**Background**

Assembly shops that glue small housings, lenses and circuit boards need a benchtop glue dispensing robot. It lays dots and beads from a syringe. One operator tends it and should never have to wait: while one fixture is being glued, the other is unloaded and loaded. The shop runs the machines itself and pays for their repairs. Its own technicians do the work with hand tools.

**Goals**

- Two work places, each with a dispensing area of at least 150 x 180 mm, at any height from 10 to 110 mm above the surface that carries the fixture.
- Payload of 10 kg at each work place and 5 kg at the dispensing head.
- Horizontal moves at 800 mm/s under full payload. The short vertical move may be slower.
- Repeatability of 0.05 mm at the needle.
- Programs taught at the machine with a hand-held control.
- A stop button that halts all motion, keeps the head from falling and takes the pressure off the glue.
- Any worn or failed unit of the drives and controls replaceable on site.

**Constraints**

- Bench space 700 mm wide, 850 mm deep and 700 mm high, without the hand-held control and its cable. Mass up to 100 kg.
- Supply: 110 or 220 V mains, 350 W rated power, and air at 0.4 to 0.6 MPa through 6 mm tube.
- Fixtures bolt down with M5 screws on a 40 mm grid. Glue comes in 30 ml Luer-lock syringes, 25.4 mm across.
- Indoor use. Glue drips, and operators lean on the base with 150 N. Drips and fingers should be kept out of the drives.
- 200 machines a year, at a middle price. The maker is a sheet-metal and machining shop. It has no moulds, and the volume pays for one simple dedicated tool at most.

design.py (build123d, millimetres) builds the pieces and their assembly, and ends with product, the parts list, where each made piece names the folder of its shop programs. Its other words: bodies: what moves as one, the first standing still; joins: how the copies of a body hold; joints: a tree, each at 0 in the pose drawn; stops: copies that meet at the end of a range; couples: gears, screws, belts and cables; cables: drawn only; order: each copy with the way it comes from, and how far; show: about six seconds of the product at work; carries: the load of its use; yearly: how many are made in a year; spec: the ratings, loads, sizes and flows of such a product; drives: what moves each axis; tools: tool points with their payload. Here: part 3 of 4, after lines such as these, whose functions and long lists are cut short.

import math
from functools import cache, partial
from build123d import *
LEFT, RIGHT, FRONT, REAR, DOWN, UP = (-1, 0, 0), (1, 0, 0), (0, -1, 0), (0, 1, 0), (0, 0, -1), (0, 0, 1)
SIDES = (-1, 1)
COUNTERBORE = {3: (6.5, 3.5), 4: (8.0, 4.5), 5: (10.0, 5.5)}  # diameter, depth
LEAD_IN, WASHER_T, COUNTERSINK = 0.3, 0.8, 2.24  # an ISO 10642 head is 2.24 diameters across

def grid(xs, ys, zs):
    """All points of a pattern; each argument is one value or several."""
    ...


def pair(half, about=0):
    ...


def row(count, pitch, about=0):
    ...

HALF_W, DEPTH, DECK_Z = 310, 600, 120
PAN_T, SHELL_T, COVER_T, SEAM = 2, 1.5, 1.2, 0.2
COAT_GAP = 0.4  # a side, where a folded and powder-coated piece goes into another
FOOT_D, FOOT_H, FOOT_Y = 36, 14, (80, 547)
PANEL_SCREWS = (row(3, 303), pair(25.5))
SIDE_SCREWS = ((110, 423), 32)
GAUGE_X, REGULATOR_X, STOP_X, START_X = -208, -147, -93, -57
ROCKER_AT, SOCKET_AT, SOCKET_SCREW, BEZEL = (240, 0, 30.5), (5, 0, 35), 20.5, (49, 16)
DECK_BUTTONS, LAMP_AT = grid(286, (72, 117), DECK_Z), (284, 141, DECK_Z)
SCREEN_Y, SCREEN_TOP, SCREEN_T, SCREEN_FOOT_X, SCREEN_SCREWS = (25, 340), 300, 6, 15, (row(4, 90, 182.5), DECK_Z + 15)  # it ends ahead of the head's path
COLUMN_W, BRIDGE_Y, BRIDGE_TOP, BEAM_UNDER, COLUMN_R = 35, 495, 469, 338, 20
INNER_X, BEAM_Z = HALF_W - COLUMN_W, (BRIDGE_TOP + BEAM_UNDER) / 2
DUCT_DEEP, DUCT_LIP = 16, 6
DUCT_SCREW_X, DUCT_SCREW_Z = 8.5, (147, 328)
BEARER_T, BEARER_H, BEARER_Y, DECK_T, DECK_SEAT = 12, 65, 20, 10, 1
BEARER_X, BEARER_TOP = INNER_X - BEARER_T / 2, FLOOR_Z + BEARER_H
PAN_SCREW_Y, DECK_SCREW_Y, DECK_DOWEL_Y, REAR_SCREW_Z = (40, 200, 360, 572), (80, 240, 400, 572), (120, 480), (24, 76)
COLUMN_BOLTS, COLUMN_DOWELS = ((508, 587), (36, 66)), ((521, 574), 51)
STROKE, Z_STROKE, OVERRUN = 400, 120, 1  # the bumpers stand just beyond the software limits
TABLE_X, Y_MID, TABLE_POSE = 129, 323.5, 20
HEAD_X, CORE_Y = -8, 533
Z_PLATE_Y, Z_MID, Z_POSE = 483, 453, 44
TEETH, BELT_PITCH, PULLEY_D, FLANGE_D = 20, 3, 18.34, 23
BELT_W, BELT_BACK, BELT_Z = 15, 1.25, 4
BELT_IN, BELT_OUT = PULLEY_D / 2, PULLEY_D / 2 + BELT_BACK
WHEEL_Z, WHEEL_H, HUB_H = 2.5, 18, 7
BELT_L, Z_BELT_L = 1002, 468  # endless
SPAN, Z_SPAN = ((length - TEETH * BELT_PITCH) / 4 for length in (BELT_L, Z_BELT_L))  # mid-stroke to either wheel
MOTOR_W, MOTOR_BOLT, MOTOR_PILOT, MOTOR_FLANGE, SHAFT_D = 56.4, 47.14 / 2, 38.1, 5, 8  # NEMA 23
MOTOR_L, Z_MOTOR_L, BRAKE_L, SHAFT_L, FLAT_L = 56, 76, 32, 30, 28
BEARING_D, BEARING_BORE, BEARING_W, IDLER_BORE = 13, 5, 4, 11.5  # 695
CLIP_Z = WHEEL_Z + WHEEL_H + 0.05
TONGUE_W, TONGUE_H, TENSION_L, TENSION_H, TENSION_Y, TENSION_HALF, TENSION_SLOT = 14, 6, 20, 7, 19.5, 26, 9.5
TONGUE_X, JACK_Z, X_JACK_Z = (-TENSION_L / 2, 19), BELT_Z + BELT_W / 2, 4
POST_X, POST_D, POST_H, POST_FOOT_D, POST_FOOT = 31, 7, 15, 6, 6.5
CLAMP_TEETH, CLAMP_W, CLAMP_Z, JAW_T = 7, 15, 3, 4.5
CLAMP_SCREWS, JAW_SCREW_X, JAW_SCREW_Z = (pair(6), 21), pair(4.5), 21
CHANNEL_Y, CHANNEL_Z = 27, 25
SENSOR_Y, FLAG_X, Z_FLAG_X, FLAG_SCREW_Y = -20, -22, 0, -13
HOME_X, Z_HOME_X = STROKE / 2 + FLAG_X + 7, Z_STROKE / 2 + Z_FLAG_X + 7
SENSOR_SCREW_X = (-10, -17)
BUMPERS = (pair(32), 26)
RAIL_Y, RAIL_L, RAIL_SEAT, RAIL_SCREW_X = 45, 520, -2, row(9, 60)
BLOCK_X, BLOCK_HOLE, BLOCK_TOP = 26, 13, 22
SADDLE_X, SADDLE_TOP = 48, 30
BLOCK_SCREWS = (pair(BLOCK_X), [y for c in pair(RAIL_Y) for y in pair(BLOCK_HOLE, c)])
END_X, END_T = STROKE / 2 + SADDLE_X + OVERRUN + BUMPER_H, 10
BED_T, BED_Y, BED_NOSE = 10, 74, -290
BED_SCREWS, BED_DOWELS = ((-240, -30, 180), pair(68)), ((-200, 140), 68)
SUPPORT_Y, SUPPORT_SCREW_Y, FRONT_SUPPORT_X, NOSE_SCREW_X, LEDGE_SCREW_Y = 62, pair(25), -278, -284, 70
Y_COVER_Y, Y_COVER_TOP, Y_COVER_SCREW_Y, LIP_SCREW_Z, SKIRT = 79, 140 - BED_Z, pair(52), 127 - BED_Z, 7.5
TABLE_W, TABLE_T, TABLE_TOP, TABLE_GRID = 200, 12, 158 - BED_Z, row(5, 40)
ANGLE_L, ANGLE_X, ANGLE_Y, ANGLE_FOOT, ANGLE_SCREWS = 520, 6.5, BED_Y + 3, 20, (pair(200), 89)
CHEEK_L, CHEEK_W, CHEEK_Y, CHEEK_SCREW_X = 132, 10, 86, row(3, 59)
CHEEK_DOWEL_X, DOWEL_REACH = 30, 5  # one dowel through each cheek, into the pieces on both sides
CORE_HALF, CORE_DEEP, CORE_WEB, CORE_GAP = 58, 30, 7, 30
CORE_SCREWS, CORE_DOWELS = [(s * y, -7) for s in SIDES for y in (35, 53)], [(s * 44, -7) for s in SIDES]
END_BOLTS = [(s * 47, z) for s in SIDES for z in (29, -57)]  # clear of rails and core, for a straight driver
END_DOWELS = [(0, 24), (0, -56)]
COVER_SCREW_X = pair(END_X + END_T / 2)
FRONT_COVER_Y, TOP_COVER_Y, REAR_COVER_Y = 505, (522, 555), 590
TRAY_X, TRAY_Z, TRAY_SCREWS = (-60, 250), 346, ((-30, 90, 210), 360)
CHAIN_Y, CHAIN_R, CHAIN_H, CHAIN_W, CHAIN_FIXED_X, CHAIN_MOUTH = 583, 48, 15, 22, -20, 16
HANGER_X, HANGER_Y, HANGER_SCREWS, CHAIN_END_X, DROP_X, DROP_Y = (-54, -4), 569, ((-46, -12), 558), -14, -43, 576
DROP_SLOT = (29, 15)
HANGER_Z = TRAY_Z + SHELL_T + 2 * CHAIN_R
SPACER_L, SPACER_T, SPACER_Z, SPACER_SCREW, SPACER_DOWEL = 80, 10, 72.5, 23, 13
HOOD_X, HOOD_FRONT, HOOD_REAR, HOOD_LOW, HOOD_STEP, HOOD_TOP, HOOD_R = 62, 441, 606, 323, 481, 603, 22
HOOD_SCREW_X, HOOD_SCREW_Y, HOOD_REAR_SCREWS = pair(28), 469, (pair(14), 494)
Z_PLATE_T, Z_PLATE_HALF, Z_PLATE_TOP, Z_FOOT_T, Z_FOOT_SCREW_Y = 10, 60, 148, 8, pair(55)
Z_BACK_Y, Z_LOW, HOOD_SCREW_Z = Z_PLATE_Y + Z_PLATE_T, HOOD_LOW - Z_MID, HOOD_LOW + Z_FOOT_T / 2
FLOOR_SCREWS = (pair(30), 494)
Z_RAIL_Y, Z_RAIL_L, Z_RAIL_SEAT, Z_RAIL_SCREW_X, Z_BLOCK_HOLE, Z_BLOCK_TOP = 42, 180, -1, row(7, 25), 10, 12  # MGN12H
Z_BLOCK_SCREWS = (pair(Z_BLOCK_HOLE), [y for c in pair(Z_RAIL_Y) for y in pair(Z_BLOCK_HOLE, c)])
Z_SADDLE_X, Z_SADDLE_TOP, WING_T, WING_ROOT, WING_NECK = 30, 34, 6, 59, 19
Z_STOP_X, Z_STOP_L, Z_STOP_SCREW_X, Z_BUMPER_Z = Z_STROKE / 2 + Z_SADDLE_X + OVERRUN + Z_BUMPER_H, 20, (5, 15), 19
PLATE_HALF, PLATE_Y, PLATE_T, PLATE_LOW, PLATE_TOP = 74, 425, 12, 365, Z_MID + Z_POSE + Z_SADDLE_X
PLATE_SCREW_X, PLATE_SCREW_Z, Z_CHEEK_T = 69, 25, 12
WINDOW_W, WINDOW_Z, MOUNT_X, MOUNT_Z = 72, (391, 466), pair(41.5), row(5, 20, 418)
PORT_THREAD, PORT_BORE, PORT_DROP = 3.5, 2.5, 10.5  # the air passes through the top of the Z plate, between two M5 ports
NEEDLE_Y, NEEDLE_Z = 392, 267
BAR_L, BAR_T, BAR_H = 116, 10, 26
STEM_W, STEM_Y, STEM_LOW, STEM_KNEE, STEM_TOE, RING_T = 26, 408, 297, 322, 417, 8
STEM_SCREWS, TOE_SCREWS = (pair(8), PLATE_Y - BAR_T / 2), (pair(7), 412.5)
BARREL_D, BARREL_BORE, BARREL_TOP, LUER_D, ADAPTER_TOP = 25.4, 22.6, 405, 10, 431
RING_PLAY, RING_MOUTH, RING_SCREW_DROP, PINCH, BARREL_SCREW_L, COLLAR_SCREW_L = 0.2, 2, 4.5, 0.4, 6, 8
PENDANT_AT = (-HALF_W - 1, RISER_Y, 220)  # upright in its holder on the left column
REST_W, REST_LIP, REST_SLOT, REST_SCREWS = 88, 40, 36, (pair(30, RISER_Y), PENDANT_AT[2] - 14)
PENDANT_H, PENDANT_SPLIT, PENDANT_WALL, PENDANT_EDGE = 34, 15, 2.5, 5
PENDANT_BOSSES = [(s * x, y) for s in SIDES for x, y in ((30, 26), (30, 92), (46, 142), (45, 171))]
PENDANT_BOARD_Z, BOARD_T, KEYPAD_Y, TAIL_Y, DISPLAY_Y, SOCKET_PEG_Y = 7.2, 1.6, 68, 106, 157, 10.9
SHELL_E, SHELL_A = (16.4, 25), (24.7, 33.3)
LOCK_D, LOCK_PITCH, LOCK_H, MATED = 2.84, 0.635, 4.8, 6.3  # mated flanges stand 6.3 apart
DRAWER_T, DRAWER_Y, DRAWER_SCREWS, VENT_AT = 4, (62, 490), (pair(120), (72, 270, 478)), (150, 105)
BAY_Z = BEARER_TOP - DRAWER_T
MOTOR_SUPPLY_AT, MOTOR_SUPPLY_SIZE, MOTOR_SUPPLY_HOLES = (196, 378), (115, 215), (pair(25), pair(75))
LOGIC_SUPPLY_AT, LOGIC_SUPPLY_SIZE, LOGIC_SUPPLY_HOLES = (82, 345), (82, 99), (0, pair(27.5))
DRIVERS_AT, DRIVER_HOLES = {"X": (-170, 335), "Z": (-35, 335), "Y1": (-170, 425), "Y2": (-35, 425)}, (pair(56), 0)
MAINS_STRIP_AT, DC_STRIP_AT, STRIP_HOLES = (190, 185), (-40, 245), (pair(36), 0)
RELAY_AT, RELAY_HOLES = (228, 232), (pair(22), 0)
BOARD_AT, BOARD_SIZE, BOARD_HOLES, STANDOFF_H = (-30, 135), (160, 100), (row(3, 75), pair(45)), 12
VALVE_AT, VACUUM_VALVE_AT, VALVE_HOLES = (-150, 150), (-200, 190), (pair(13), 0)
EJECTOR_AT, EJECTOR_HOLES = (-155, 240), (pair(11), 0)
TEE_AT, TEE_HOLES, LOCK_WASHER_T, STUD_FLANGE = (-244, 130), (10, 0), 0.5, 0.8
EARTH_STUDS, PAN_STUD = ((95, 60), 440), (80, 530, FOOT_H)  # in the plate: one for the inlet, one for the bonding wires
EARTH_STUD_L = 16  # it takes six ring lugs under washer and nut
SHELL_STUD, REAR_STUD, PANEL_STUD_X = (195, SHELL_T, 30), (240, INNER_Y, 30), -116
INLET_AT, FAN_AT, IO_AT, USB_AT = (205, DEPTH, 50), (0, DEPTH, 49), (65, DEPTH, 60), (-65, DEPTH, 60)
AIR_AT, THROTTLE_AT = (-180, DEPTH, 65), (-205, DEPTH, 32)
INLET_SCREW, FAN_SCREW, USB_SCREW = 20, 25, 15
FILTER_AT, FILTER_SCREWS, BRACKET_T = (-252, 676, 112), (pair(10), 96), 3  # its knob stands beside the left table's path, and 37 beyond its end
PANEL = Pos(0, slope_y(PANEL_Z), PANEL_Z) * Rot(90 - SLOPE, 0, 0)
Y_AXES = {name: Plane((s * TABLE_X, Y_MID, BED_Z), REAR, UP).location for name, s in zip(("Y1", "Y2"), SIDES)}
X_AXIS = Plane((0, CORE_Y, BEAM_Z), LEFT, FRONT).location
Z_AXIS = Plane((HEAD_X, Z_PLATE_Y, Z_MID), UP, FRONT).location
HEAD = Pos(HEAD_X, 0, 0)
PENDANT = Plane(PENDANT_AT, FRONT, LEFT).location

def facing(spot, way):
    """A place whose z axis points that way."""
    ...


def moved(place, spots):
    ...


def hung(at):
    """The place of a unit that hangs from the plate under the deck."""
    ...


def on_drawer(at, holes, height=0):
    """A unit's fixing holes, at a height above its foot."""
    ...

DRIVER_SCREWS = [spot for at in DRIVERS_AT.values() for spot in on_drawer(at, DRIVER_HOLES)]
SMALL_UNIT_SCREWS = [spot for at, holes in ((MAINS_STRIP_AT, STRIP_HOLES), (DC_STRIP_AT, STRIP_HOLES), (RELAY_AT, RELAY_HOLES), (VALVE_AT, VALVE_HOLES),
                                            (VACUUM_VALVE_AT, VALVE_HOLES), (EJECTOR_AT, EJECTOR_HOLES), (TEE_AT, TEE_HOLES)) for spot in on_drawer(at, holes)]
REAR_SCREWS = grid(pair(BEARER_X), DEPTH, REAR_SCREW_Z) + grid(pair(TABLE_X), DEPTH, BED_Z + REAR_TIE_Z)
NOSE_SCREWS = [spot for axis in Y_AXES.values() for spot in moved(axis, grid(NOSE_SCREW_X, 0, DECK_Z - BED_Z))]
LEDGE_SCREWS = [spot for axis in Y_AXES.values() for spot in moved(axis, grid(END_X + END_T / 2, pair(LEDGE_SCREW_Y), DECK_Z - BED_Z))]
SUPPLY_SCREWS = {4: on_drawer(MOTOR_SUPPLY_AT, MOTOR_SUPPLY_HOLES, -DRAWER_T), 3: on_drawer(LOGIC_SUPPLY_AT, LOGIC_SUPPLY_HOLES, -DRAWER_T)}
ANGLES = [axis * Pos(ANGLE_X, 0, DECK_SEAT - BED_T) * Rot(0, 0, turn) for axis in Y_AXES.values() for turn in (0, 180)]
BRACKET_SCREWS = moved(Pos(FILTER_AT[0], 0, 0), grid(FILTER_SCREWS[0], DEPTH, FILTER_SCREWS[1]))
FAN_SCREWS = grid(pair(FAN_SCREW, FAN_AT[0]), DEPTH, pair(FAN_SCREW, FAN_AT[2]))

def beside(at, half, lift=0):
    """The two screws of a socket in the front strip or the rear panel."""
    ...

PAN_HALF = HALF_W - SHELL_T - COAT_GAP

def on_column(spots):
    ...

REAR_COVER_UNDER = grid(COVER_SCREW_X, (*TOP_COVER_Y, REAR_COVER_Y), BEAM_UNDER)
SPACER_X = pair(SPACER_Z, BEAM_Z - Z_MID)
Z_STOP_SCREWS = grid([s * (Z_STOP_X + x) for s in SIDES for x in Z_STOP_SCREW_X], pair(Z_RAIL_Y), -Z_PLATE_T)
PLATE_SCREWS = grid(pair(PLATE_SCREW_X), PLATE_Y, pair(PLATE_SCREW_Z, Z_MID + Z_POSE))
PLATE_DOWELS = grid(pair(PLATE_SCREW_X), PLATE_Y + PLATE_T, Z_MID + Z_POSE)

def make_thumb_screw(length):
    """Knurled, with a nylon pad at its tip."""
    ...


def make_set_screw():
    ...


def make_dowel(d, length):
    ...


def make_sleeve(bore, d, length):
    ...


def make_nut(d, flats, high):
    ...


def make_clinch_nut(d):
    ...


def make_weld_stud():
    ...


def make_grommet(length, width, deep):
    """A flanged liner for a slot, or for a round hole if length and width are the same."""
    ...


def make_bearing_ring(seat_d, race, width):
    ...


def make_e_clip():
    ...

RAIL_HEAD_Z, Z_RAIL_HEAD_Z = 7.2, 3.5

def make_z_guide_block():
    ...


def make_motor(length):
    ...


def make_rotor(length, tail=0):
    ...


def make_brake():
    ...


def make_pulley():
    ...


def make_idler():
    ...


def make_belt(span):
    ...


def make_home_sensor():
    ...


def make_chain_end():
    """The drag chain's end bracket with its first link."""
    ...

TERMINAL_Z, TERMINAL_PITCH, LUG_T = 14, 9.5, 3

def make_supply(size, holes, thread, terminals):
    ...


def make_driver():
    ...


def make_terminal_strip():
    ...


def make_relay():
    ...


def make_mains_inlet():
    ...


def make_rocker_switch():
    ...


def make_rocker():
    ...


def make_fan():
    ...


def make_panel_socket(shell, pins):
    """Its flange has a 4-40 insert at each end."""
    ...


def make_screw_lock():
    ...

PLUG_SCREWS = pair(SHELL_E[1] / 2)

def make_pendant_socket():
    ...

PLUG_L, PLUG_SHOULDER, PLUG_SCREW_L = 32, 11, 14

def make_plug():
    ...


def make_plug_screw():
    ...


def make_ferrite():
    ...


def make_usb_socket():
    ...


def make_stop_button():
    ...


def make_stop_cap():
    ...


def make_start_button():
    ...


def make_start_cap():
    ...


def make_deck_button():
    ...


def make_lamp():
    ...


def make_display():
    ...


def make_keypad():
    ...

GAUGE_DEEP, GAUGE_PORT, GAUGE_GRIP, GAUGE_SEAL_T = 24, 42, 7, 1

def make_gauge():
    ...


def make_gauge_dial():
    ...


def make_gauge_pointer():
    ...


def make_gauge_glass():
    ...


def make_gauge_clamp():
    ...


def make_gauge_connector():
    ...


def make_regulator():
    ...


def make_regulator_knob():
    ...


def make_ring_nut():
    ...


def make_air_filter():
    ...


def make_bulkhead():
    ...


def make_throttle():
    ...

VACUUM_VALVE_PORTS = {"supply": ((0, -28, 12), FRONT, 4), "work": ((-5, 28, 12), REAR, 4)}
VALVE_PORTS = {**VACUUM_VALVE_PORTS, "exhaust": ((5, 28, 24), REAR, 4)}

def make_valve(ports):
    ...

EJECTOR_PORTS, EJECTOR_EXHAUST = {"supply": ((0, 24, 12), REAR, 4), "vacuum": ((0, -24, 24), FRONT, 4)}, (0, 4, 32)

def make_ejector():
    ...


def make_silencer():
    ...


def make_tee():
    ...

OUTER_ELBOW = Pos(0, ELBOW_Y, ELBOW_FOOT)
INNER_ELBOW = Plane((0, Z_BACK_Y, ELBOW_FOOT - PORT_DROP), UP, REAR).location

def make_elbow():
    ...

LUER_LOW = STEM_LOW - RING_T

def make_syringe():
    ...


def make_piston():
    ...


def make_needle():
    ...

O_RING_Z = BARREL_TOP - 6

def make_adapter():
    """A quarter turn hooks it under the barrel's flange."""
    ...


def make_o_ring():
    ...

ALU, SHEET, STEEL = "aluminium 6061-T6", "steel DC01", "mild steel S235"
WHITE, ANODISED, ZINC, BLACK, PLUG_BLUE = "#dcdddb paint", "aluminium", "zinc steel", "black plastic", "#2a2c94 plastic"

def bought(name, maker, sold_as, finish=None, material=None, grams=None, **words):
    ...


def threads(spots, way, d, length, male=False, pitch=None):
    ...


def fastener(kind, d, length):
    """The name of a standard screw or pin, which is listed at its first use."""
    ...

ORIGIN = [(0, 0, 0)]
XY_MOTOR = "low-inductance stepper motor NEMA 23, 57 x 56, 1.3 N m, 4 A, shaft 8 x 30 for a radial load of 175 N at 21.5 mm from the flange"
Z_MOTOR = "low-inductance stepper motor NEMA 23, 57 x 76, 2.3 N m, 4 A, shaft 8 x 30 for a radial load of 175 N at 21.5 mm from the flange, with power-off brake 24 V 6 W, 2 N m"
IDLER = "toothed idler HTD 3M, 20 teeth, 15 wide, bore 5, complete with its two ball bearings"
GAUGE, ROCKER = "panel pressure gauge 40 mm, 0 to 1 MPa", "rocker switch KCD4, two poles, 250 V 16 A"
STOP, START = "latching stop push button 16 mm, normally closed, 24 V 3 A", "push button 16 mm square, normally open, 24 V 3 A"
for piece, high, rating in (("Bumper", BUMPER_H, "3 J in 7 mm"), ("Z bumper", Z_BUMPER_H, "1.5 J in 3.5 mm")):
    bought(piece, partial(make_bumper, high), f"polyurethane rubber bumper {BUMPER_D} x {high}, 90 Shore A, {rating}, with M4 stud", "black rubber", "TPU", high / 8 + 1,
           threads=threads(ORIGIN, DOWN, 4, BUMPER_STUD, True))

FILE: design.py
bought("Z guide block", make_z_guide_block, "linear guide ball block MGN12H", "steel", "bearing steel 100Cr6", 54,
       threads=threads(grid(pair(Z_BLOCK_HOLE), pair(Z_BLOCK_HOLE), Z_BLOCK_TOP - Z_RAIL_SEAT), DOWN, 3, 3.5))
bought("Motor", lambda: make_motor(MOTOR_L), XY_MOTOR, "black paint", STEEL, 480)
bought("Rotor", lambda: make_rotor(MOTOR_L), XY_MOTOR, "steel", "steel C45", 220)
bought("Z motor", lambda: make_motor(Z_MOTOR_L), Z_MOTOR, "black paint", STEEL, 700)
bought("Z rotor", lambda: make_rotor(Z_MOTOR_L, 25), Z_MOTOR, "steel", "steel C45", 350)
bought("Z brake", make_brake, Z_MOTOR, "black paint", STEEL, 380)
bought("Pulley", make_pulley, "timing pulley HTD 3M, 20 teeth, 15 wide, bore 8", ANODISED, ALU, 14,
       threads=threads([(SHAFT_D / 2, 0, -HUB_H / 2)], RIGHT, 4, 5) + threads([(0, SHAFT_D / 2, -HUB_H / 2)], REAR, 4, 5))
bought("Idler", make_idler, IDLER, ANODISED, ALU, 7)
bought("Set screw", make_set_screw, "ISO4026 M4x5")
bought("Belt", lambda: make_belt(SPAN), f"endless timing belt HTD {BELT_L}-3M-15", "black rubber", "TPU", 36)
bought("Z belt", lambda: make_belt(Z_SPAN), f"endless timing belt HTD {Z_BELT_L}-3M-15", "black rubber", "TPU", 17)
bought("Bearing inner ring", lambda: make_bearing_ring(BEARING_BORE, 3.8, BEARING_W), IDLER, "steel", "bearing steel 100Cr6", 0.7)
bought("Bearing outer ring", lambda: make_bearing_ring(BEARING_D, 3.84, BEARING_W), IDLER, "steel", "bearing steel 100Cr6", 1.8)
bought("E clip", make_e_clip, "DIN6799 3.2")
bought("Home sensor", make_home_sensor, "slotted photo sensor 24 V NPN, 5 mm gap, with plug", BLACK, "PBT-GF30", 4)
bought("Chain end", make_chain_end, "end bracket for drag chain 15 x 22, R48", BLACK, "PA6-GF30", 4)
bought("Motor supply", lambda: make_supply(MOTOR_SUPPLY_SIZE, MOTOR_SUPPLY_HOLES, 4, 9), "power supply LRS-350-36, 115 or 230 V in, 36 V 350 W", "aluminium", ALU, 760,
       threads=threads(grid(*MOTOR_SUPPLY_HOLES, 0), UP, 4, 5.5))
bought("Logic supply", lambda: make_supply(LOGIC_SUPPLY_SIZE, LOGIC_SUPPLY_HOLES, 3, 5), "power supply LRS-50-24, 100 to 240 V in, 24 V 50 W", "aluminium", ALU, 230,
       threads=threads(grid(*LOGIC_SUPPLY_HOLES, 0), UP, 3, 5.5))
bought("Stepper driver", make_driver, "stepper driver DM556 with enable input and alarm output, 36 V 5.6 A", "black paint", ALU, 230)
bought("Mains terminals", make_terminal_strip, "covered terminal block, 6 ways bridged in threes, 250 V 15 A", BLACK, "PA6 V0", 40)  # drawn without its clip-on cover
bought("DC terminals", make_terminal_strip, "terminal block, 6 ways bridged in threes, 15 A", BLACK, "PA6 V0", 40)
bought("Stop relay", make_relay, "flange relay, coil 24 V 0.9 W, contact 30 A at 250 V AC, 4 kV between them", BLACK, "PBT-GF30 V0", 36)
bought("Mains inlet", make_mains_inlet, "mains inlet IEC C14 with fuse T10 A and filter, 10 A 250 V", BLACK, "PA6 V0", 60)
bought("Rocker switch", make_rocker_switch, ROCKER, BLACK, "PA6 V0", 12)
bought("Rocker", make_rocker, ROCKER, "#6e1512 plastic", "PC", 2)
bought("Fan", make_fan, "fan 60 x 15, 24 V 2 W", BLACK, "PBT-GF30", 40, threads=threads(grid(pair(FAN_SCREW), pair(FAN_SCREW), 0), UP, 4, 15))
LOCKS = partial(threads, d=LOCK_D, pitch=LOCK_PITCH)  # 4-40 UNC
bought("Panel socket", lambda: make_panel_socket(SHELL_E, grid(row(5, 2.3), row(3, 2), 6)), "panel socket D-sub HD15, shell E", BLACK, "PBT-GF30", 8,
       threads=LOCKS(grid(PLUG_SCREWS, 0, 0), DOWN, length=4))
bought("IO socket", lambda: make_panel_socket(SHELL_A, grid(row(8, 2.74), 1.4, 6) + grid(row(7, 2.74), -1.4, 6)), "panel socket D-sub DA15, shell A", BLACK, "PBT-GF30", 10,
       threads=LOCKS(grid(pair(SHELL_A[1] / 2), 0, 0), DOWN, length=4))
bought("Screw lock", make_screw_lock, "D-sub screw lock 4-40", "chrome", "brass C360", 0.7, threads=LOCKS(ORIGIN, DOWN, length=5, male=True) + LOCKS([(0, 0, LOCK_H)], DOWN, length=4))
bought("USB socket", make_usb_socket, "panel socket USB A", BLACK, "PVC", 12)
bought("Stop button", make_stop_button, STOP, BLACK, "PC", 8, threads=threads(ORIGIN, DOWN, 16, 12, True, 1))
bought("Stop cap", make_stop_cap, STOP, "#a51d24 plastic", "PC", 1)
bought("Start button", make_start_button, START, BLACK, "PC", 8, threads=threads(ORIGIN, DOWN, 16, 12, True, 1))
bought("Start cap", make_start_cap, START, "#3d9431 plastic", "PC", 1)
bought("Button nut", lambda: make_nut(16, 19, 4), "panel nut M16x1", BLACK, "PA6", 1, threads=threads(ORIGIN, UP, 16, 4, pitch=1))
bought("Deck button", make_deck_button, "flat metal push button 19 mm, 24 V 2 A", "chrome", "stainless steel 304", 16, threads=threads(ORIGIN, DOWN, 19, 12, True, 1))
bought("Deck button nut", lambda: make_nut(19, 22, 3), "panel nut M19x1", "chrome", "brass C360", 3, threads=threads(ORIGIN, UP, 19, 3, pitch=1))
bought("Ready lamp", make_lamp, "metal LED indicator 8 mm, 24 V 0.3 W", "chrome", "brass C360", 5, threads=threads(ORIGIN, DOWN, 8, 12, True, 0.75))
bought("Lamp nut", lambda: make_nut(8, 10, 2), "panel nut M8x0.75", "chrome", "brass C360", 0.6, threads=threads(ORIGIN, UP, 8, 2, pitch=0.75))
bought("Standoff", lambda: make_sleeve(3, 4.2, STANDOFF_H), f"STANDOFF M3x{STANDOFF_H}")
bought("Earth stud", lambda: make_dowel(4, EARTH_STUD_L), f"STUD M4x{EARTH_STUD_L}")
bought("Earth washer", lambda: make_sleeve(4.3, 8, LOCK_WASHER_T), "toothed lock washer DIN 6798 A 4.3", ZINC, "spring steel", 0.2)
bought("Earth nut", lambda: make_nut(4, 7, 3.2), "ISO4032 M4")
bought("Bonding stud", make_weld_stud, "weld stud ISO 13918 PT M4x10", "copper", STEEL, 1, threads=threads([(0, 0, STUD_FLANGE)], UP, 4, 10 - STUD_FLANGE, True))
bought("Clinch nut M3", lambda: make_clinch_nut(3), "CLINCH M3")
bought("Clinch nut M4", lambda: make_clinch_nut(4), "CLINCH M4")
bought("Washer", lambda: make_sleeve(4.3, 9, WASHER_T), "ISO7089 M4")
bought("Hood grommet", lambda: make_grommet(*DROP_SLOT, PAN_T), "oval cable grommet 29 x 15", "black rubber", "rubber EPDM", 1)
bought("Pendant socket", make_pendant_socket, "D-sub HD15 socket, right angle, for boards", BLACK, "PBT-GF30", 9,
       threads=LOCKS(grid(PLUG_SCREWS, 0, MATED), DOWN, length=4))
bought("Display", make_display, "LCD module 128 x 64, 5 V", "dark grey plastic", "FR4", 35)
bought("Keypad", make_keypad, "self-adhesive membrane keypad, 5 x 8 keys", "#969ca6 plastic", "PET", 8)
bought("Plug", make_plug, "moulded D-sub HD15 plug", PLUG_BLUE, "PVC", 14)
bought("Plug screw", make_plug_screw, "thumb screw 4-40 for D-sub plugs", PLUG_BLUE, STEEL, 2, threads=LOCKS([(0, 0, -PLUG_SCREW_L)], UP, length=5, male=True))
bought("Ferrite", make_ferrite, "clip-on ferrite for 6 mm cable", BLACK, "PA6", 22)
bought("Gauge", make_gauge, GAUGE, "chrome", "stainless steel 304", 55, threads=threads([(0, 0, -GAUGE_DEEP)], DOWN, 10, GAUGE_PORT - GAUGE_DEEP, True, 1))
bought("Gauge dial", make_gauge_dial, GAUGE, "white paint", ALU, 3)
bought("Gauge pointer", make_gauge_pointer, GAUGE, "black paint", ALU, 0.1)
bought("Gauge glass", make_gauge_glass, GAUGE, "clear", "PC", 1.5)
bought("Gauge clamp", make_gauge_clamp, "panel U-clamp for 40 mm gauges", ZINC, SHEET, 18)
bought("Gauge nut", lambda: make_nut(10, 16, 5), "ISO4035 M10x1")
bought("Gauge connector", make_gauge_connector, "push-in connector M10x1 female for 4 mm tube", "chrome", "brass C360", 12, threads=threads(ORIGIN, DOWN, 10, GAUGE_GRIP + GAUGE_SEAL_T, pitch=1))
bought("Gauge washer", lambda: make_sleeve(3, 8.5, GAUGE_SEAL_T), "copper sealing washer for M10x1 gauge stems, EN 837-1", "copper", "copper", 0.4)
bought("Regulator", make_regulator, "air regulator 0.02 to 0.7 MPa with push-in fittings, 6 mm in, 4 mm out and to the gauge", BLACK, "aluminium A380", 160, threads=threads(ORIGIN, UP, 30, 12, True, 1.5))
bought("Regulator knob", make_regulator_knob, "push-lock knob for the regulator", BLACK, "acetal (POM)", 18)
bought("Ring nut", make_ring_nut, "panel ring nut M30x1.5", BLACK, "acetal (POM)", 5, threads=threads(ORIGIN, UP, 30, 8, pitch=1.5))
bought("Air filter", make_air_filter, "mini filter regulator, 1 MPa, with push-in fittings for 6 mm tube", "dark grey plastic", "aluminium A380", 190, threads=threads(ORIGIN, UP, 30, 13, True, 1.5))
bought("Bulkhead", make_bulkhead, "push-in bulkhead union for 6 mm tube", "chrome", "brass C360", 20, threads=threads(ORIGIN, DOWN, 12, 18, True, 1))
bought("Bulkhead nut", lambda: make_nut(12, 15, 4), "panel nut M12x1", "chrome", "brass C360", 3, threads=threads(ORIGIN, UP, 12, 4, pitch=1))
bought("Solenoid valve", lambda: make_valve(VALVE_PORTS), "3/2 solenoid valve 24 V 4 W with push-in fittings for 4 mm tube", "dark grey paint", ALU, 110)
bought("Vacuum valve", lambda: make_valve(VACUUM_VALVE_PORTS), "2/2 solenoid valve, normally shut, 24 V 2.5 W with push-in fittings for 4 mm tube", "dark grey paint", ALU, 100)
bought("Vacuum throttle", make_throttle, "panel needle valve M12x1 with push-in fittings for 4 mm tube", BLACK, "PBT-GF30", 22, threads=threads(ORIGIN, UP, 12, 9, True, 1))
bought("Ejector", make_ejector, "venturi vacuum ejector with push-in fittings for 4 mm tube", BLACK, "PBT-GF30", 25, threads=threads([EJECTOR_EXHAUST], DOWN, 5, 8))
bought("Silencer", make_silencer, "sintered silencer M5", "brass", "brass C360", 3, threads=threads(ORIGIN, DOWN, 5, 5, True))
bought("Air tee", make_tee, "push-in reducing tee 6, 6 and 4 mm, with fixing lug", BLACK, "PBT-GF30", 7)
for piece in ("Outer elbow", "Inner elbow"):
    bought(piece, make_elbow, "push-in swivel elbow M5 male for 4 mm tube", "chrome", "brass C360", 7, threads=threads(ORIGIN, DOWN, 5, PORT_THREAD, True))
for piece, length, finish in (("Barrel screw", BARREL_SCREW_L, "stainless steel"), ("Collar screw", COLLAR_SCREW_L, "blackened steel")):
    bought(piece, partial(make_thumb_screw, length), f"knurled thumb screw M4x{length} with nylon pad", finish, "stainless steel 303", 2, threads=threads(ORIGIN, DOWN, 4, length - 1, True))
bought("Syringe", make_syringe, "dispensing syringe barrel 30 ml, Luer lock", "#dfe3e8 plastic", "PP", 11)
bought("Piston", make_piston, "wiper piston for 30 ml barrels", "white plastic", "LDPE", 1.5)
bought("Needle", make_needle, "tapered dispensing tip 22 gauge, Luer lock", "#3038a8 plastic", "PP", 0.3)
bought("Adapter", make_adapter, "bayonet air adapter for 30 ml barrels", "#17603a plastic", "acetal (POM)", 14)
bought("O ring", make_o_ring, "ORING 18x2.65", "black rubber", "rubber NBR")


# ---------------------------------------------------------------- where each copy goes, in the order of assembly
# Screws in rails, drives, saddles and tables get medium thread locker; those that clamp thin sheet come with a locking patch.
# Belts are tensioned to 50 N a strand. Each pulley runs on its motor's two bearings alone: the 100 N bend the shaft with 55 MPa, and load the front bearing to a twentieth of its rating.
# Where two dowels join the same two pieces, one stands in a reamed hole and the other in a slot that points at it.
# The X belt is tensioned behind the rear cover. The Z belt is under the hood, which lifts off once the outer elbow is unscrewed.

PLACES, BODIES, JOINS, JOINTS, COUPLES, DRIVES, STOPS = {}, {"frame": []}, [], [], [], [], []


def against(way):
    return tuple(-v for v in way)


class Bench:
    """A run of assembly steps. Places and ways are given in its frame, and copies go to its body."""

    def __init__(self, frame=Location(), body="frame", steps=None):
        self.frame, self.body, self.steps = frame, body, [] if steps is None else steps

    def at(self, place=Location(), body=None):
        return Bench(self.frame * place, body or self.body, self.steps)

    def aside(self):
        return Bench(self.frame, self.body)

    def point(self, spot):
        return [round(v, 3) for v in (self.frame * Pos(spot)).position]

    def way(self, way):
        return [round(v, 6) for v in (self.frame * Pos(way)).position - self.frame.position]

    def copy(self, piece, place=Location()):
        PLACES.setdefault(piece, []).append(self.frame * (place if isinstance(place, Location) else Pos(place)))
        name = f"{piece}-{len(PLACES[piece])}"
        BODIES.setdefault(self.body, []).append(name)
        return name

    def step(self, names, way=UP, travel=40, **words):
        approach = {"from": self.way(way), "travel": travel} if self.steps and not {"in_place", "path"} & set(words) else {}
        self.steps.append({"put": names, **approach, **words})
        return names

    def put(self, piece, places=ORIGIN, way=UP, travel=40, **words):
        return self.step([self.copy(piece, place) for place in places], way, travel, **words)

    def stand(self, piece, spots, way, travel=30):
        """Puts copies in along their own z axis."""
        return self.put(piece, [facing(spot, way) for spot in spots], way, travel)

    def screw(self, d, length, spots, way=UP, kind="Cap screw"):
        return self.stand(fastener(kind, d, length), spots, way, length + 1)

    def pan_screw(self, d, length, spots, way=UP):
        return self.screw(d, length, spots, way, "Pan screw")

    def dowel(self, d, length, spots, way, into):
        pins = self.stand(fastener("Dowel", d, length), spots, way, length + 2)
        join(pins, into, "press")  # m6 in H7 with retaining compound, drawn at nominal size
        return pins

    def clinch(self, d, spots, way, sheet):
        join(self.stand(f"Clinch nut M{d}", spots, way, 5), sheet, "press")

    def earth_nuts(self, spots, way):
        self.stand("Earth washer", spots, way, EARTH_STUD_L)
        self.stand("Earth nut", moved(Pos(Vector(way) * LOCK_WASHER_T), spots), way, EARTH_STUD_L)  # over a ring lug that is not drawn

    def bonding_stud(self, spot, way, sheet):
        join(self.stand("Bonding stud", [spot], way, 5), sheet, "weld")  # before coating, and masked
        self.earth_nuts(moved(Pos(Vector(way) * STUD_FLANGE), [spot]), way)

    def earth_studs(self, spots, way, sheet, t):
        join(self.put("Earth stud", [facing(spot, way) for spot in spots], against(way)), sheet, "press")
        self.earth_nuts(moved(Pos(Vector(way) * t), spots), way)

    def d_sub(self, piece, shell, at, way):
        """A socket behind a sheet, held by its two screw locks."""
        self.put(piece, [facing(at, way)], against(way), 10)
        self.stand("Screw lock", beside(at, shell[1] / 2, way[1] * SHELL_T), way, 6)

    def plug(self, flange, socket):
        site = self.at(facing(flange, FRONT) * Pos(0, 0, MATED))
        join(site.put("Plug", travel=10), socket, "press")
        site.put("Plug screw", grid(PLUG_SCREWS, 0, PLUG_SHOULDER), travel=PLUG_SCREW_L + 1)

    def add(self, name, group, way=UP, travel=60, **words):
        self.steps.append({"group": name, "steps": group.steps})
        self.step(["@" + name], way, travel, **words)


def join(copies, others, how):
    JOINS.extend([a, b, how] for a in copies for b in others)


def tension_side(axis):
    """The tension block of an axis, the bed's face that it lies on, the way out of that face, and the jack screw's height over it."""
    return ("X tension block", -CORE_WEB, -1, X_JACK_Z) if axis == "X" else ("Tension block", 0, 1, JACK_Z)


def fit_bed(bed, piece, axis, span):
    """The jack post is pressed in first, while the bare bed lies on the anvil."""
    _, face, s, _ = tension_side(axis)
    plate = bed.put(piece)
    join(bed.stand("Jack post", [(POST_X - span, 0, face)], (0, 0, s)), plate, "press")
    return plate


def fit_long_axis(bed, axis, body, pose, bed_t):
    bed.put("Rail", grid(0, pair(RAIL_Y), RAIL_SEAT))
    bed.screw(4, 14, grid(RAIL_SCREW_X, pair(RAIL_Y), RAIL_SEAT + RAIL_HEAD_Z))
    fit_sensor(bed, HOME_X)
    fit_belt(bed, axis, body, SPAN, STROKE, pose, *fit_motor(bed, axis, SPAN, bed_t))
    for x in pair(BLOCK_X, pose):
        bed.at(body=body).put("Guide block", grid(x, pair(RAIL_Y), RAIL_SEAT), RIGHT, 340)

def fit_motor(bed, axis, span, bed_t):
    """The pulley is locked on the shaft first, and passes through the bed's pilot hole."""
    unit, face = bed.aside(), (span, 0, -bed_t)
    shaft = unit.at(body=f"{axis} rotor")
    if axis == "Z":
        parts = [unit.copy("Z motor", face), shaft.copy("Z rotor", face), unit.copy("Z brake", (span, 0, -bed_t - Z_MOTOR_L))]
    else:
        parts = [unit.copy("Motor", face), shaft.copy("Rotor", face)]
    unit.step(parts)
    pulley, hub = shaft.put("Pulley", [(span, 0, WHEEL_Z)]), WHEEL_Z - HUB_H / 2
    shaft.stand("Set screw", [(span + SHAFT_D / 2 + 4.5, 0, hub)], RIGHT, 8)
    shaft.stand("Set screw", [(span, SHAFT_D / 2 + 5, hub)], REAR, 8)
    bed.add(f"{axis} motor", unit, DOWN)
    bed.screw(4, 12, grid(pair(MOTOR_BOLT, span), pair(MOTOR_BOLT), -bed_t - MOTOR_FLANGE), DOWN)
    return parts[:2], pulley


def fit_sensor(bed, home):
    bed.put("Home sensor", [(home, SENSOR_Y, 0)])
    bed.screw(3, 8, [(home + x, SENSOR_Y, 3) for x in SENSOR_SCREW_X])


def fit_belt(bed, axis, body, span, stroke, pose, motor, pulley):
    """Idler, tensioner, belt and clamp of one axis, with its joints and its drive."""
    piece, face, s, jack = tension_side(axis)
    site, out = bed.at(Pos(-span, 0, 0)), (0, 0, s)
    unit, wheel = site.aside(), site.at(body=f"{axis} idler")
    tensioner = unit.put(piece)
    join(unit.put("Idler pin"), tensioner, "press")
    site.add(f"{axis} tensioner", unit, out)
    idler, seats = [wheel.copy("Idler", (0, 0, WHEEL_Z))], grid(0, 0, (WHEEL_Z, WHEEL_Z + WHEEL_H - BEARING_W))
    site.step(idler + [bench.copy(f"Bearing {ring} ring", seat) for seat in seats for bench, ring in ((wheel, "outer"), (site, "inner"))])
    # The take-up does not let a belt over the flanges: the idler is raised on its pin to take the belt, and clipped afterwards
    belt = bed.put("Z belt" if axis == "Z" else "Belt", [(0, 0, BELT_Z)], in_place="threaded")
    site.put("E clip", [(0, 0, CLIP_Z)], LEFT, 15)
    site.screw(3, 20, [(TONGUE_X[1] + 20, 0, face + s * jack)], RIGHT)
    site.stand("Washer", grid(0, pair(TENSION_Y), face + s * TENSION_H), out)
    site.screw(4, 14, grid(0, pair(TENSION_Y), face + s * (TENSION_H + WASHER_T)), out)
    carriage = bed.at(Pos(pose, 0, 0), body)
    clamp = carriage.put("Belt clamp")
    carriage.put("Clamp jaw")
    carriage.screw(3, 10, grid(JAW_SCREW_X, BELT_IN - JAW_T, JAW_SCREW_Z), FRONT)

    JOINTS.append({"name": axis, "type": "slide", "on": bed.body, "moves": body, "at": carriage.point((0, 0, BELT_Z)), "axis": bed.way(RIGHT), "range": pair(stroke / 2 + OVERRUN, -pose)})
    for name, x in ((f"{axis} rotor", span), (f"{axis} idler", -span)):
        JOINTS.append({"name": name, "type": "hinge", "on": bed.body, "moves": name, "at": bed.point((x, 0, BELT_Z)), "axis": bed.way(DOWN)})
    COUPLES.append({"follows": f"{axis} rotor", "drive": axis, "ratio": 360 / (TEETH * BELT_PITCH), "between": pulley + clamp, "belt": belt[0]})
    COUPLES.append({"follows": f"{axis} idler", "drive": f"{axis} rotor", "between": idler + pulley, "belt": belt[0]})
    # Peak is the holding torque at the pulley's pitch radius; at 800 mm/s these motors keep 60% of it on 36 V.
    # Full payload at 3 m/s2 asks 48 N of each Y and 45 N of X against 82, and 92 N of Z against 145. The brake holds 209 N against 63.
    peak = (2300 if axis == "Z" else 1300) / (TEETH * BELT_PITCH / math.tau)
    DRIVES.append({"joint": axis, "by": motor, "rated": round(0.6 * peak), "peak": round(peak), "speed": 800, "brake": axis == "Z"})


def fit_saddle(carriage, axis, piece, flag_x):
    unit = carriage.aside()
    saddle = unit.put(piece)
    unit.put("Home flag", [(flag_x, 0, 0)], DOWN)
    unit.pan_screw(3, 6, grid(pair(4, flag_x), FLAG_SCREW_Y, CHANNEL_Z - COVER_T), DOWN)
    carriage.add(f"{axis} saddle", unit)
    if axis == "Z":
        carriage.screw(3, 25, grid(*Z_BLOCK_SCREWS, Z_SADDLE_TOP))
        carriage.screw(4, 16, grid(*CLAMP_SCREWS, Z_SADDLE_TOP))
    else:
        carriage.screw(4, 12, grid(*BLOCK_SCREWS, SADDLE_TOP) + grid(*CLAMP_SCREWS, SADDLE_TOP))
    return saddle


def end_stops(axis, saddle, bumpers):
    travel = next(joint["range"] for joint in JOINTS if joint["name"] == axis)
    STOPS.extend({"joint": axis, "at": end, "between": [*saddle, bumper]} for end, both in zip(travel, bumpers) for bumper in both)


def fit_frame(line):
    for x in pair(BEARER_X):
        line.dowel(6, 16, grid(x, DECK_DOWEL_Y, BEARER_TOP - 7.5), UP, line.put("Side bearer", [(x, 0, 0)]))
    line.put("Deck plate")
    line.screw(6, 20, grid(pair(BEARER_X), DECK_SCREW_Y, BEARER_TOP + DECK_T))
    line.put("Deck angle", ANGLES)
    line.pan_screw(4, 8, [spot for place in ANGLES for spot in moved(place, grid(*ANGLE_SCREWS, PAN_T))])


def fit_column(line, s, name):
    """It comes from the side, with its dowels in it."""
    unit, inward = line.aside(), (-s, 0, 0)
    column = unit.put(f"{name} column", [(s * INNER_X, 0, 0)])
    unit.dowel(6, 20, moved(Pos(s * (INNER_X + 10), 0, 0), grid(0, *COLUMN_DOWELS) + on_column(END_DOWELS)), inward, column)
    line.add(f"{name} column", unit, (s, 0, 0))
    line.screw(8, 30, grid(s * (INNER_X - BEARER_T), *COLUMN_BOLTS), inward)


def fit_bridge(line):
    """The beam goes onto the left column's dowels, and the right column closes the bridge."""
    beam, bumpers = line.at(X_AXIS).aside(), []
    core = fit_bed(beam, "Beam core", "X", SPAN)
    fit_long_axis(beam, "X", "head", -HEAD_X, CORE_WEB)
    back = Bench(steps=beam.steps)
    tray = back.put("Chain tray", way=REAR)
    back.clinch(3, grid(CHAIN_FIXED_X, pair(4, CHAIN_Y), TRAY_Z), DOWN, tray)
    back.pan_screw(4, 8, grid(TRAY_SCREWS[0], CORE_Y + CORE_DEEP + SHELL_T, TRAY_SCREWS[1]), REAR)
    back.put("Chain end", [(CHAIN_FIXED_X, CHAIN_Y, TRAY_Z + SHELL_T)])
    back.pan_screw(3, 6, grid(CHAIN_FIXED_X, pair(4, CHAIN_Y), TRAY_Z + SHELL_T + 1.5))
    for turn in (180, 0):
        end = beam.at(Rot(0, 0, turn) * Pos(END_X, 0, 0))
        end.dowel(4, 16, [(-7.5, *spot) for spot in CORE_DOWELS], RIGHT, core)
        end.put("Beam end", way=RIGHT)
        end.screw(5, 16, [(END_T - COUNTERBORE[5][1], *spot) for spot in CORE_SCREWS], RIGHT)
        bumpers.append(end.stand("Bumper", grid(0, *BUMPERS), LEFT, 10))
    for s, name in zip(SIDES, ("Left", "Right")):
        fit_column(line, s, name)
        if s < 0:
            line.add("beam", beam, path=[(12, 0, 0), (0, 0, 140)])
        for _, y, z in on_column(END_BOLTS):  # put in through the beam's open front or back, and driven along it
            line.put(fastener("Cap screw", 6, 20), [facing((s * END_X, y, z), (-s, 0, 0))], path=[(-21 * s, 0, 0), (0, math.copysign(40, y - CORE_Y), 0)])
    return bumpers


BOARD_LIFT = STANDOFF_H - DRAWER_T


def fit_electrics(line):
    drawer = line.aside()
    plate = drawer.put("Drawer plate")
    join(drawer.put("Standoff", [facing(spot, DOWN) for spot in on_drawer(BOARD_AT, BOARD_HOLES, -DRAWER_T)]), plate, "press")
    drawer.earth_studs(grid(*EARTH_STUDS, BEARER_TOP), DOWN, plate, DRAWER_T)
    drawer.put("Motor supply", [hung(MOTOR_SUPPLY_AT)], DOWN)
    drawer.put("Logic supply", [hung(LOGIC_SUPPLY_AT)], DOWN)
    for size, spots in SUPPLY_SCREWS.items():
        drawer.screw(size, 8, spots, UP, "Countersunk screw")
    drawer.put("Stepper driver", map(hung, DRIVERS_AT.values()), DOWN)
    for piece, at in (("Mains terminals", MAINS_STRIP_AT), ("DC terminals", DC_STRIP_AT), ("Stop relay", RELAY_AT), ("Solenoid valve", VALVE_AT),
                      ("Vacuum valve", VACUUM_VALVE_AT), ("Ejector", EJECTOR_AT), ("Air tee", TEE_AT)):
        drawer.put(piece, [hung(at)], DOWN)
    drawer.pan_screw(3, 6, moved(Pos(0, 0, -LUG_T), DRIVER_SCREWS + SMALL_UNIT_SCREWS), DOWN)
    drawer.at(hung(EJECTOR_AT)).put("Silencer", [EJECTOR_EXHAUST])
    drawer.at(hung(BOARD_AT)).put("Motion board", [(0, 0, BOARD_LIFT)])
    drawer.pan_screw(3, 6, on_drawer(BOARD_AT, BOARD_HOLES, BOARD_LIFT + BOARD_T), DOWN)
    line.add("drawer", drawer, DOWN, 70)
    line.screw(4, 10, grid(*DRAWER_SCREWS, BAY_Z), DOWN)


def fit_pan(line):
    unit = line.aside()
    pan = unit.put("Base pan")
    for s in SIDES:
        unit.clinch(4, grid(s * (PAN_HALF - PAN_T), *SIDE_SCREWS), (-s, 0, 0), pan)
    unit.earth_studs([PAN_STUD], UP, pan, PAN_T)
    line.add("pan", unit, DOWN)
    line.screw(6, 12, grid(pair(BEARER_X), PAN_SCREW_Y, FOOT_H), DOWN)
    line.put("Foot", grid(pair(BEARER_X), FOOT_Y, 0), DOWN)
    for s in SIDES:
        line.pan_screw(4, 6, grid(s * HALF_W, *SIDE_SCREWS), (s, 0, 0))


def fit_y_unit(line, axis):
    site = line.at(Y_AXES[axis])
    bed, body = site.aside(), f"table {axis}"
    fit_bed(bed, "Y bed", axis, SPAN)
    fit_long_axis(bed, axis, body, TABLE_POSE, BED_T)
    bed.put("Y front support")
    bed.put("Y rear support")
    bed.screw(4, 14, grid((FRONT_SUPPORT_X, END_X + END_T / 2), SUPPORT_SCREW_Y, COUNTERBORE[4][1] - BED_T), DOWN)
    bumpers = [bed.stand("Bumper", grid(s * END_X, *BUMPERS), (-s, 0, 0), 10) for s in SIDES]
    site.add(f"{axis} unit", bed, path=[(0, 0, 100), (0, -600, 0)])
    site.dowel(6, 16, grid(*BED_DOWELS, RAIL_SEAT - 16), UP, ["Deck plate-1"])
    site.screw(6, 16, grid(*BED_SCREWS, RAIL_SEAT))
    return bumpers


def fit_shell(line):
    shell = line.aside()
    top = shell.put("Shell top")
    shell.at(PANEL).clinch(3, grid(*PANEL_SCREWS, -SHELL_T), DOWN, top)
    shell.clinch(4, grid(SCREEN_FOOT_X, SCREEN_SCREWS[0], DECK_Z - SHELL_T), DOWN, top)
    sides = shell.put("Shell side", grid(pair(HALF_W - SHELL_T / 2), 0, 0), DOWN)
    strip = shell.put("Front strip", way=DOWN)
    join(sides, top + strip, "weld")  # TIG, ground flush
    shell.bonding_stud(SHELL_STUD, REAR, strip)
    shell.clinch(3, beside(SOCKET_AT, SOCKET_SCREW, SHELL_T), REAR, strip)
    under = Pos(0, 0, -SHELL_T)
    shell.put("Deck button", DECK_BUTTONS)
    shell.stand("Deck button nut", moved(under, DECK_BUTTONS), DOWN)
    shell.put("Ready lamp", [LAMP_AT])
    shell.stand("Lamp nut", moved(under, [LAMP_AT]), DOWN)
    line.add("shell", shell, FRONT, 610)
    rocker = line.step([line.copy(piece, facing(ROCKER_AT, FRONT)) for piece in ("Rocker switch", "Rocker")], FRONT)
    join(rocker[:1], ["Front strip-1"], "snap")
    unit = line.aside()
    unit.put("Socket bezel")
    unit.d_sub("Panel socket", SHELL_E, SOCKET_AT, FRONT)
    line.add("pendant port", unit, FRONT, 20)
    line.pan_screw(3, 6, beside(SOCKET_AT, SOCKET_SCREW, -SHELL_T), FRONT)
    line.pan_screw(3, 8, LEDGE_SCREWS)


def fit_column_covers(line):
    for s in SIDES:
        duct = line.at(Pos(INNER_X, 0, 0) if s > 0 else Pos(-INNER_X, BRIDGE_Y + DEPTH, 0) * Rot(0, 0, 180))
        cover, inset = duct.aside(), DUCT_LIP + COAT_GAP + SHELL_T
        sheet = cover.put("Column cover")
        for y, way in ((BRIDGE_Y + inset, REAR), (DEPTH - inset, FRONT)):
            cover.clinch(3, grid(DUCT_SCREW_X, y, DUCT_SCREW_Z), way, sheet)
        duct.add("right column cover" if s > 0 else "left column cover", cover, LEFT)
    for y, way in ((BRIDGE_Y, FRONT), (DEPTH, REAR)):
        line.pan_screw(3, 10, grid(pair(INNER_X + DUCT_SCREW_X), y, DUCT_SCREW_Z), way)


PANEL_FACE = PANEL * Pos(0, 0, SHELL_T)


def fit_control_panel(line):
    site = line.at(PANEL_FACE)
    panel, gauge = site.aside(), (GAUGE_X, 0, 0)
    sheet = panel.put("Control panel", [(0, 0, -SHELL_T)])
    panel.bonding_stud((PANEL_STUD_X, 0, -SHELL_T), DOWN, sheet)
    case, dial, pointer, _ = panel.step([panel.copy(piece, gauge) for piece in ("Gauge", "Gauge dial", "Gauge pointer", "Gauge glass")], travel=50)
    JOINS.extend([[dial, case, "press"], [pointer, dial, "press"]])  # the pointer turns on the gauge's own movement
    panel.put("Gauge clamp", [gauge], DOWN)
    panel.stand("Gauge nut", [(GAUGE_X, 0, -GAUGE_DEEP - 2.5)], DOWN)
    connector = panel.aside()  # it tightens the washer against the end of the gauge's stem
    connector.put("Gauge connector", [(GAUGE_X, 0, GAUGE_GRIP - GAUGE_PORT)])
    connector.put("Gauge washer", [(GAUGE_X, 0, -GAUGE_PORT - GAUGE_SEAL_T)], travel=10)
    panel.add("gauge connector", connector, DOWN, 10)
    regulator = panel.put("Regulator", [(REGULATOR_X, 0, -SHELL_T)], DOWN, 50)
    panel.put("Ring nut", [(REGULATOR_X, 0, 0)], travel=50)
    join(panel.put("Regulator knob", [(REGULATOR_X, 0, -SHELL_T)]), regulator, "press")  # it comes fitted, turns when pulled out and locks when pushed in
    for name, x in (("Stop", STOP_X), ("Start", START_X)):
        panel.step([panel.copy(f"{name} {part}", (x, 0, 0)) for part in ("button", "cap")])
    panel.stand("Button nut", grid((STOP_X, START_X), 0, -SHELL_T), DOWN)
    site.add("control panel", panel, travel=70)
    site.pan_screw(3, 6, grid(*PANEL_SCREWS, 0))


def fit_rear_panel(line):
    panel, inside = line.aside(), Pos(0, -SHELL_T, 0)
    sheet = panel.put("Rear panel")
    panel.bonding_stud(REAR_STUD, FRONT, sheet)
    panel.clinch(4, moved(inside, BRACKET_SCREWS), FRONT, sheet)
    panel.clinch(3, moved(inside, beside(INLET_AT, INLET_SCREW) + beside(USB_AT, USB_SCREW)), FRONT, sheet)
    for piece, at, screw, flange in (("Mains inlet", INLET_AT, INLET_SCREW, LUG_T), ("USB socket", USB_AT, USB_SCREW, 2)):
        panel.stand(piece, [at], REAR, 50)
        panel.pan_screw(3, 6, beside(at, screw, flange), REAR)
    panel.d_sub("IO socket", SHELL_A, *moved(inside, [IO_AT]), REAR)  # another shell than the pendant's, so that its plug cannot meet 24 V
    panel.stand("Fan", moved(inside, [FAN_AT]), FRONT)
    panel.pan_screw(4, 8, FAN_SCREWS, REAR)
    panel.stand("Bulkhead", [AIR_AT], REAR)
    panel.stand("Bulkhead nut", moved(inside, [AIR_AT]), FRONT)
    panel.put("Vacuum throttle", [inside * facing(THROTTLE_AT, REAR)], FRONT)
    panel.stand("Bulkhead nut", [THROTTLE_AT], REAR)
    line.add("rear panel", panel, REAR)
    line.pan_screw(4, 8, REAR_SCREWS, REAR)
    line.put("Filter bracket", way=REAR)
    line.pan_screw(4, 8, moved(Pos(0, BRACKET_T, 0), BRACKET_SCREWS), REAR)
    line.put("Air filter", [FILTER_AT], DOWN, 55)
    line.put("Ring nut", moved(Pos(0, 0, BRACKET_T), [FILTER_AT]), travel=55)


def fit_table(line, axis, bumpers):
    site = line.at(Y_AXES[axis])
    carriage = site.at(Pos(TABLE_POSE, 0, 0), f"table {axis}")
    end_stops(axis, fit_saddle(carriage, axis, "Y saddle", FLAG_X), bumpers)
    unit = carriage.aside()
    table = unit.put("Table")
    for turn in (0, 180):
        side = unit.at(Rot(0, 0, turn))
        pin = side.dowel(4, 26, [(CHEEK_DOWEL_X, CHEEK_Y, TABLE_TOP - TABLE_T + DOWEL_REACH)], DOWN, table)
        join(side.put("Table cheek", [(0, CHEEK_Y, 0)], DOWN), pin, "press")
    carriage.add(f"{axis} table", unit)
    carriage.screw(4, 30, grid(CHEEK_SCREW_X, pair(CHEEK_Y), TABLE_TOP - COUNTERBORE[4][1]))


def fit_y_covers(line):
    for axis, frame in Y_AXES.items():
        site = line.at(frame)
        cover = site.aside()
        sheet = cover.put("Y cover")
        join(cover.put("Cover rib", grid(0, pair(RAIL_Y), Y_COVER_TOP - COVER_T), DOWN), sheet, "glue")  # structural epoxy
        site.add(f"{axis} cover", cover, LEFT, 610)
        site.pan_screw(3, 8, grid(-END_X - END_T - COVER_T, Y_COVER_SCREW_Y, LIP_SCREW_Z), LEFT)
        site.pan_screw(3, 8, grid(END_X + END_T / 2, Y_COVER_SCREW_Y, Y_COVER_TOP))
    line.pan_screw(3, 8, NOSE_SCREWS)


def fit_beam_covers(line, bumpers):
    end_stops("X", fit_saddle(line.at(X_AXIS * Pos(-HEAD_X, 0, 0), "head"), "X", "X saddle", FLAG_X), bumpers)
    cover = line.aside()
    sheet = cover.put("Beam front cover")
    join(cover.at(X_AXIS).put("Beam rib", grid(0, pair(RAIL_Y), CORE_Y - BRIDGE_Y - COVER_T), DOWN), sheet, "glue")  # structural epoxy
    line.add("beam front cover", cover, FRONT)
    line.put("Beam top cover")
    line.pan_screw(3, 8, grid(COVER_SCREW_X, (FRONT_COVER_Y, *TOP_COVER_Y), BRIDGE_TOP))
    line.screw(3, 8, grid(COVER_SCREW_X, FRONT_COVER_Y, BEAM_UNDER), DOWN)


def fit_head(line):
    site, head = line.at(Z_AXIS, "head"), line.at(HEAD, "head")
    bed = site.aside()
    fit_bed(bed, "Z plate", "Z", Z_SPAN)
    bed.put("Z rail", grid(0, pair(Z_RAIL_Y), Z_RAIL_SEAT))
    bed.screw(3, 10, grid(Z_RAIL_SCREW_X, pair(Z_RAIL_Y), Z_RAIL_SEAT + Z_RAIL_HEAD_Z))
    bed.at(body="slide").put("Z guide block", grid(Z_POSE, pair(Z_RAIL_Y), Z_RAIL_SEAT), RIGHT, 120)
    bed.put("Z stop", [Pos(s * Z_STOP_X, y, 0) * Rot(0, 0, 90 - 90 * s) for s in SIDES for y in pair(Z_RAIL_Y)])
    bed.screw(4, 12, moved(Pos(0, 0, COUNTERBORE[4][1]), Z_STOP_SCREWS), DOWN)
    bumpers = [bed.stand("Z bumper", grid(s * Z_STOP_X, pair(Z_RAIL_Y), Z_BUMPER_Z), (-s, 0, 0), 10) for s in SIDES]
    Bench(HEAD, "head", bed.steps).put("Inner elbow", [INNER_ELBOW], REAR, 10)
    fit_sensor(bed, Z_HOME_X)
    motor = fit_motor(bed, "Z", Z_SPAN, Z_PLATE_T)
    site.put("Head spacer", [Pos(x, 0, -Z_PLATE_T - SPACER_T) * Rot(0, 0, 90) for x in SPACER_X])
    site.dowel(5, 24, grid(SPACER_X, SPACER_DOWEL, -27), UP, ["X saddle-1"])
    site.add("Z unit", bed, travel=140)
    site.screw(5, 25, grid(SPACER_X, pair(SPACER_SCREW), -COUNTERBORE[5][1]))
    fit_belt(site, "Z", "slide", Z_SPAN, Z_STROKE, Z_POSE, *motor)
    head.put("Z foot", way=DOWN)
    site.screw(4, 16, grid(Z_LOW + Z_FOOT_T / 2, Z_FOOT_SCREW_Y, -Z_PLATE_T), DOWN)

    floor = head.aside()
    hanger = floor.put("Chain hanger")
    floor.clinch(4, grid(*HANGER_SCREWS, HOOD_STEP - PAN_T), DOWN, hanger)
    floor.clinch(3, grid(CHAIN_END_X, pair(4, CHAIN_Y), HANGER_Z - PAN_T), DOWN, hanger)
    floor.put("Chain end", [(CHAIN_END_X, CHAIN_Y, HANGER_Z)], REAR)
    floor.pan_screw(3, 6, grid(CHAIN_END_X, pair(4, CHAIN_Y), HANGER_Z + 1.5))
    sheet = floor.put("Hood floor")
    floor.clinch(3, grid(HOOD_REAR_SCREWS[0], HOOD_REAR - COVER_T - PAN_T, HOOD_REAR_SCREWS[1]), FRONT, sheet)
    join(floor.put("Hood grommet", [(DROP_X, DROP_Y, HOOD_STEP + PAN_T)]), sheet, "glue")
    floor.pan_screw(4, 6, grid(*HANGER_SCREWS, HOOD_STEP + PAN_T))
    head.add("hood floor", floor, REAR, 130)
    head.screw(4, 10, grid(FLOOR_SCREWS[0], Z_BACK_Y + PAN_T, FLOOR_SCREWS[1]), REAR)
    line.put("Beam rear cover", way=REAR, travel=100)
    line.pan_screw(3, 8, grid(COVER_SCREW_X, REAR_COVER_Y, BRIDGE_TOP))
    line.screw(3, 8, REAR_COVER_UNDER, DOWN)

    carriage = site.at(Pos(Z_POSE, 0, 0), "slide")
    end_stops("Z", fit_saddle(carriage, "Z", "Z saddle", Z_FLAG_X), bumpers)
    hood = head.aside()
    wrap = hood.put("Hood wrap")
    for s in SIDES:
        join(hood.put("Hood side", [(s * (HOOD_X - COVER_T / 2), 0, 0)], (s, 0, 0)), wrap, "weld")  # TIG, ground flush
    head.add("hood", hood, travel=280)
    head.pan_screw(3, 8, grid(HOOD_SCREW_X, HOOD_FRONT, HOOD_SCREW_Z), FRONT)
    head.pan_screw(3, 6, grid(HOOD_REAR_SCREWS[0], HOOD_REAR, HOOD_REAR_SCREWS[1]), REAR)
    for s in SIDES:
        head.pan_screw(3, 8, [(s * HOOD_X, HOOD_SCREW_Y, HOOD_SCREW_Z)], (s, 0, 0))
    head.put("Outer elbow", [OUTER_ELBOW], travel=10)


def fit_tool(line):
    slide = line.at(HEAD, "slide")
    unit = slide.aside()
    plate = unit.put("Tool plate")
    for spot, y in zip(PLATE_DOWELS, pair(PLATE_SCREW_X)[::-1]):
        pin = unit.dowel(4, 22, moved(Pos(0, -DOWEL_REACH, 0), [spot]), REAR, plate)
        join(Bench(Z_AXIS, "slide", unit.steps).put("Z cheek", [(Z_POSE, y, Z_SADDLE_TOP)], DOWN), pin, "press")
    slide.add("tool plate", unit, FRONT)
    slide.screw(4, 30, PLATE_SCREWS, FRONT)
    holder = slide.aside()
    for piece in ("Holder stem", "Upper ring", "Holder bar"):
        holder.put(piece)
    holder.screw(4, 40, grid(*STEM_SCREWS, PLATE_LOW + BAR_H - COUNTERBORE[4][1]))
    holder.put("Lower ring", way=DOWN)
    holder.screw(3, 12, grid(*TOE_SCREWS, LUER_LOW + COUNTERBORE[3][1]), DOWN)
    slide.add("holder", holder, FRONT)
    slide.screw(5, 16, grid(MOUNT_X, PLATE_Y - BAR_T + COUNTERBORE[5][1], MOUNT_Z[0]), FRONT)

    site = slide.at(Pos(0, NEEDLE_Y, 0))
    barrel = site.put("Syringe", travel=90)
    for piece, d, length, top in (("Barrel screw", BARREL_D, BARREL_SCREW_L, PLATE_LOW), ("Collar screw", LUER_D, COLLAR_SCREW_L, STEM_LOW)):
        site.stand(piece, [(0, -d / 2 - length, top - RING_SCREW_DROP)], FRONT, length + 1)
    join(site.put("Needle", way=DOWN, travel=15), barrel, "press")  # a Luer cone, drawn tight by a lock thread that is left out
    join(site.put("Piston", [(0, 0, 340)], travel=70), barrel, "press")  # its lip slides as the air pushes the glue out
    cap = site.aside()
    adapter = cap.put("Adapter")
    cap.put("O ring", [(0, 0, O_RING_Z)], DOWN, 10)
    site.add("adapter", cap, travel=20, turn={"at": site.point((0, 0, BARREL_TOP)), "axis": UP, "angle": 90})


def fit_screen(line):
    unit = line.aside()
    foot = unit.put("Screen foot")
    unit.clinch(3, grid(SCREEN_T / 2 + PAN_T, *SCREEN_SCREWS), RIGHT, foot)
    unit.put("Screen", way=LEFT)
    unit.pan_screw(3, 10, grid(-SCREEN_T / 2, *SCREEN_SCREWS), LEFT)
    line.add("screen", unit)
    line.pan_screw(4, 6, grid(SCREEN_FOOT_X, SCREEN_SCREWS[0], DECK_Z + PAN_T))


def fit_pendant(line):
    line.put("Pendant holder", way=LEFT)
    line.pan_screw(4, 8, grid(-HALF_W - PAN_T, *REST_SCREWS), LEFT)
    site = line.at(PENDANT, "pendant")
    case = site.aside()
    case.put("Pendant bottom")
    card, mouth = case.aside(), (0, 0, PENDANT_SPLIT)
    board = card.put("Pendant board", [(0, 0, PENDANT_BOARD_Z)])
    socket = card.put("Pendant socket", [facing(mouth, FRONT)])
    join(socket + card.put("Display", [(0, DISPLAY_Y, PENDANT_BOARD_Z + BOARD_T)]), board, "solder")
    case.add("pendant card", card)
    lid = case.aside()
    top = lid.put("Pendant top")
    join(lid.put("Keypad", [(0, KEYPAD_Y, PENDANT_H)]), top, "glue")
    case.add("pendant lid", lid)  # the keypad's tail is plugged in while the lid stands beside the case
    case.put("Pendant lens")
    case.screw(2.9, 13, [(*spot, 4) for spot in PENDANT_BOSSES], DOWN, "Tapping screw")
    case.plug(mouth, socket)
    site.add("pendant", case, REAR)  # its own rear points up
    line.plug(SOCKET_AT, ["Panel socket-1"])
    line.put("Ferrite", [Plane(at, z_dir=way).location for at, way in FERRITES], FRONT)
    JOINTS.append({"name": "pendant", "type": "slide", "on": "frame", "moves": "pendant", "at": PENDANT_AT, "axis": UP, "range": [0, 60], "loose": True})


FERRITES = [((PENDANT_AT[0] - PENDANT_SPLIT, PENDANT_AT[1], 120), DOWN), ((56, -135, 10), (-0.5, 0.86, 0))]  # one near each plug of the pendant's cable
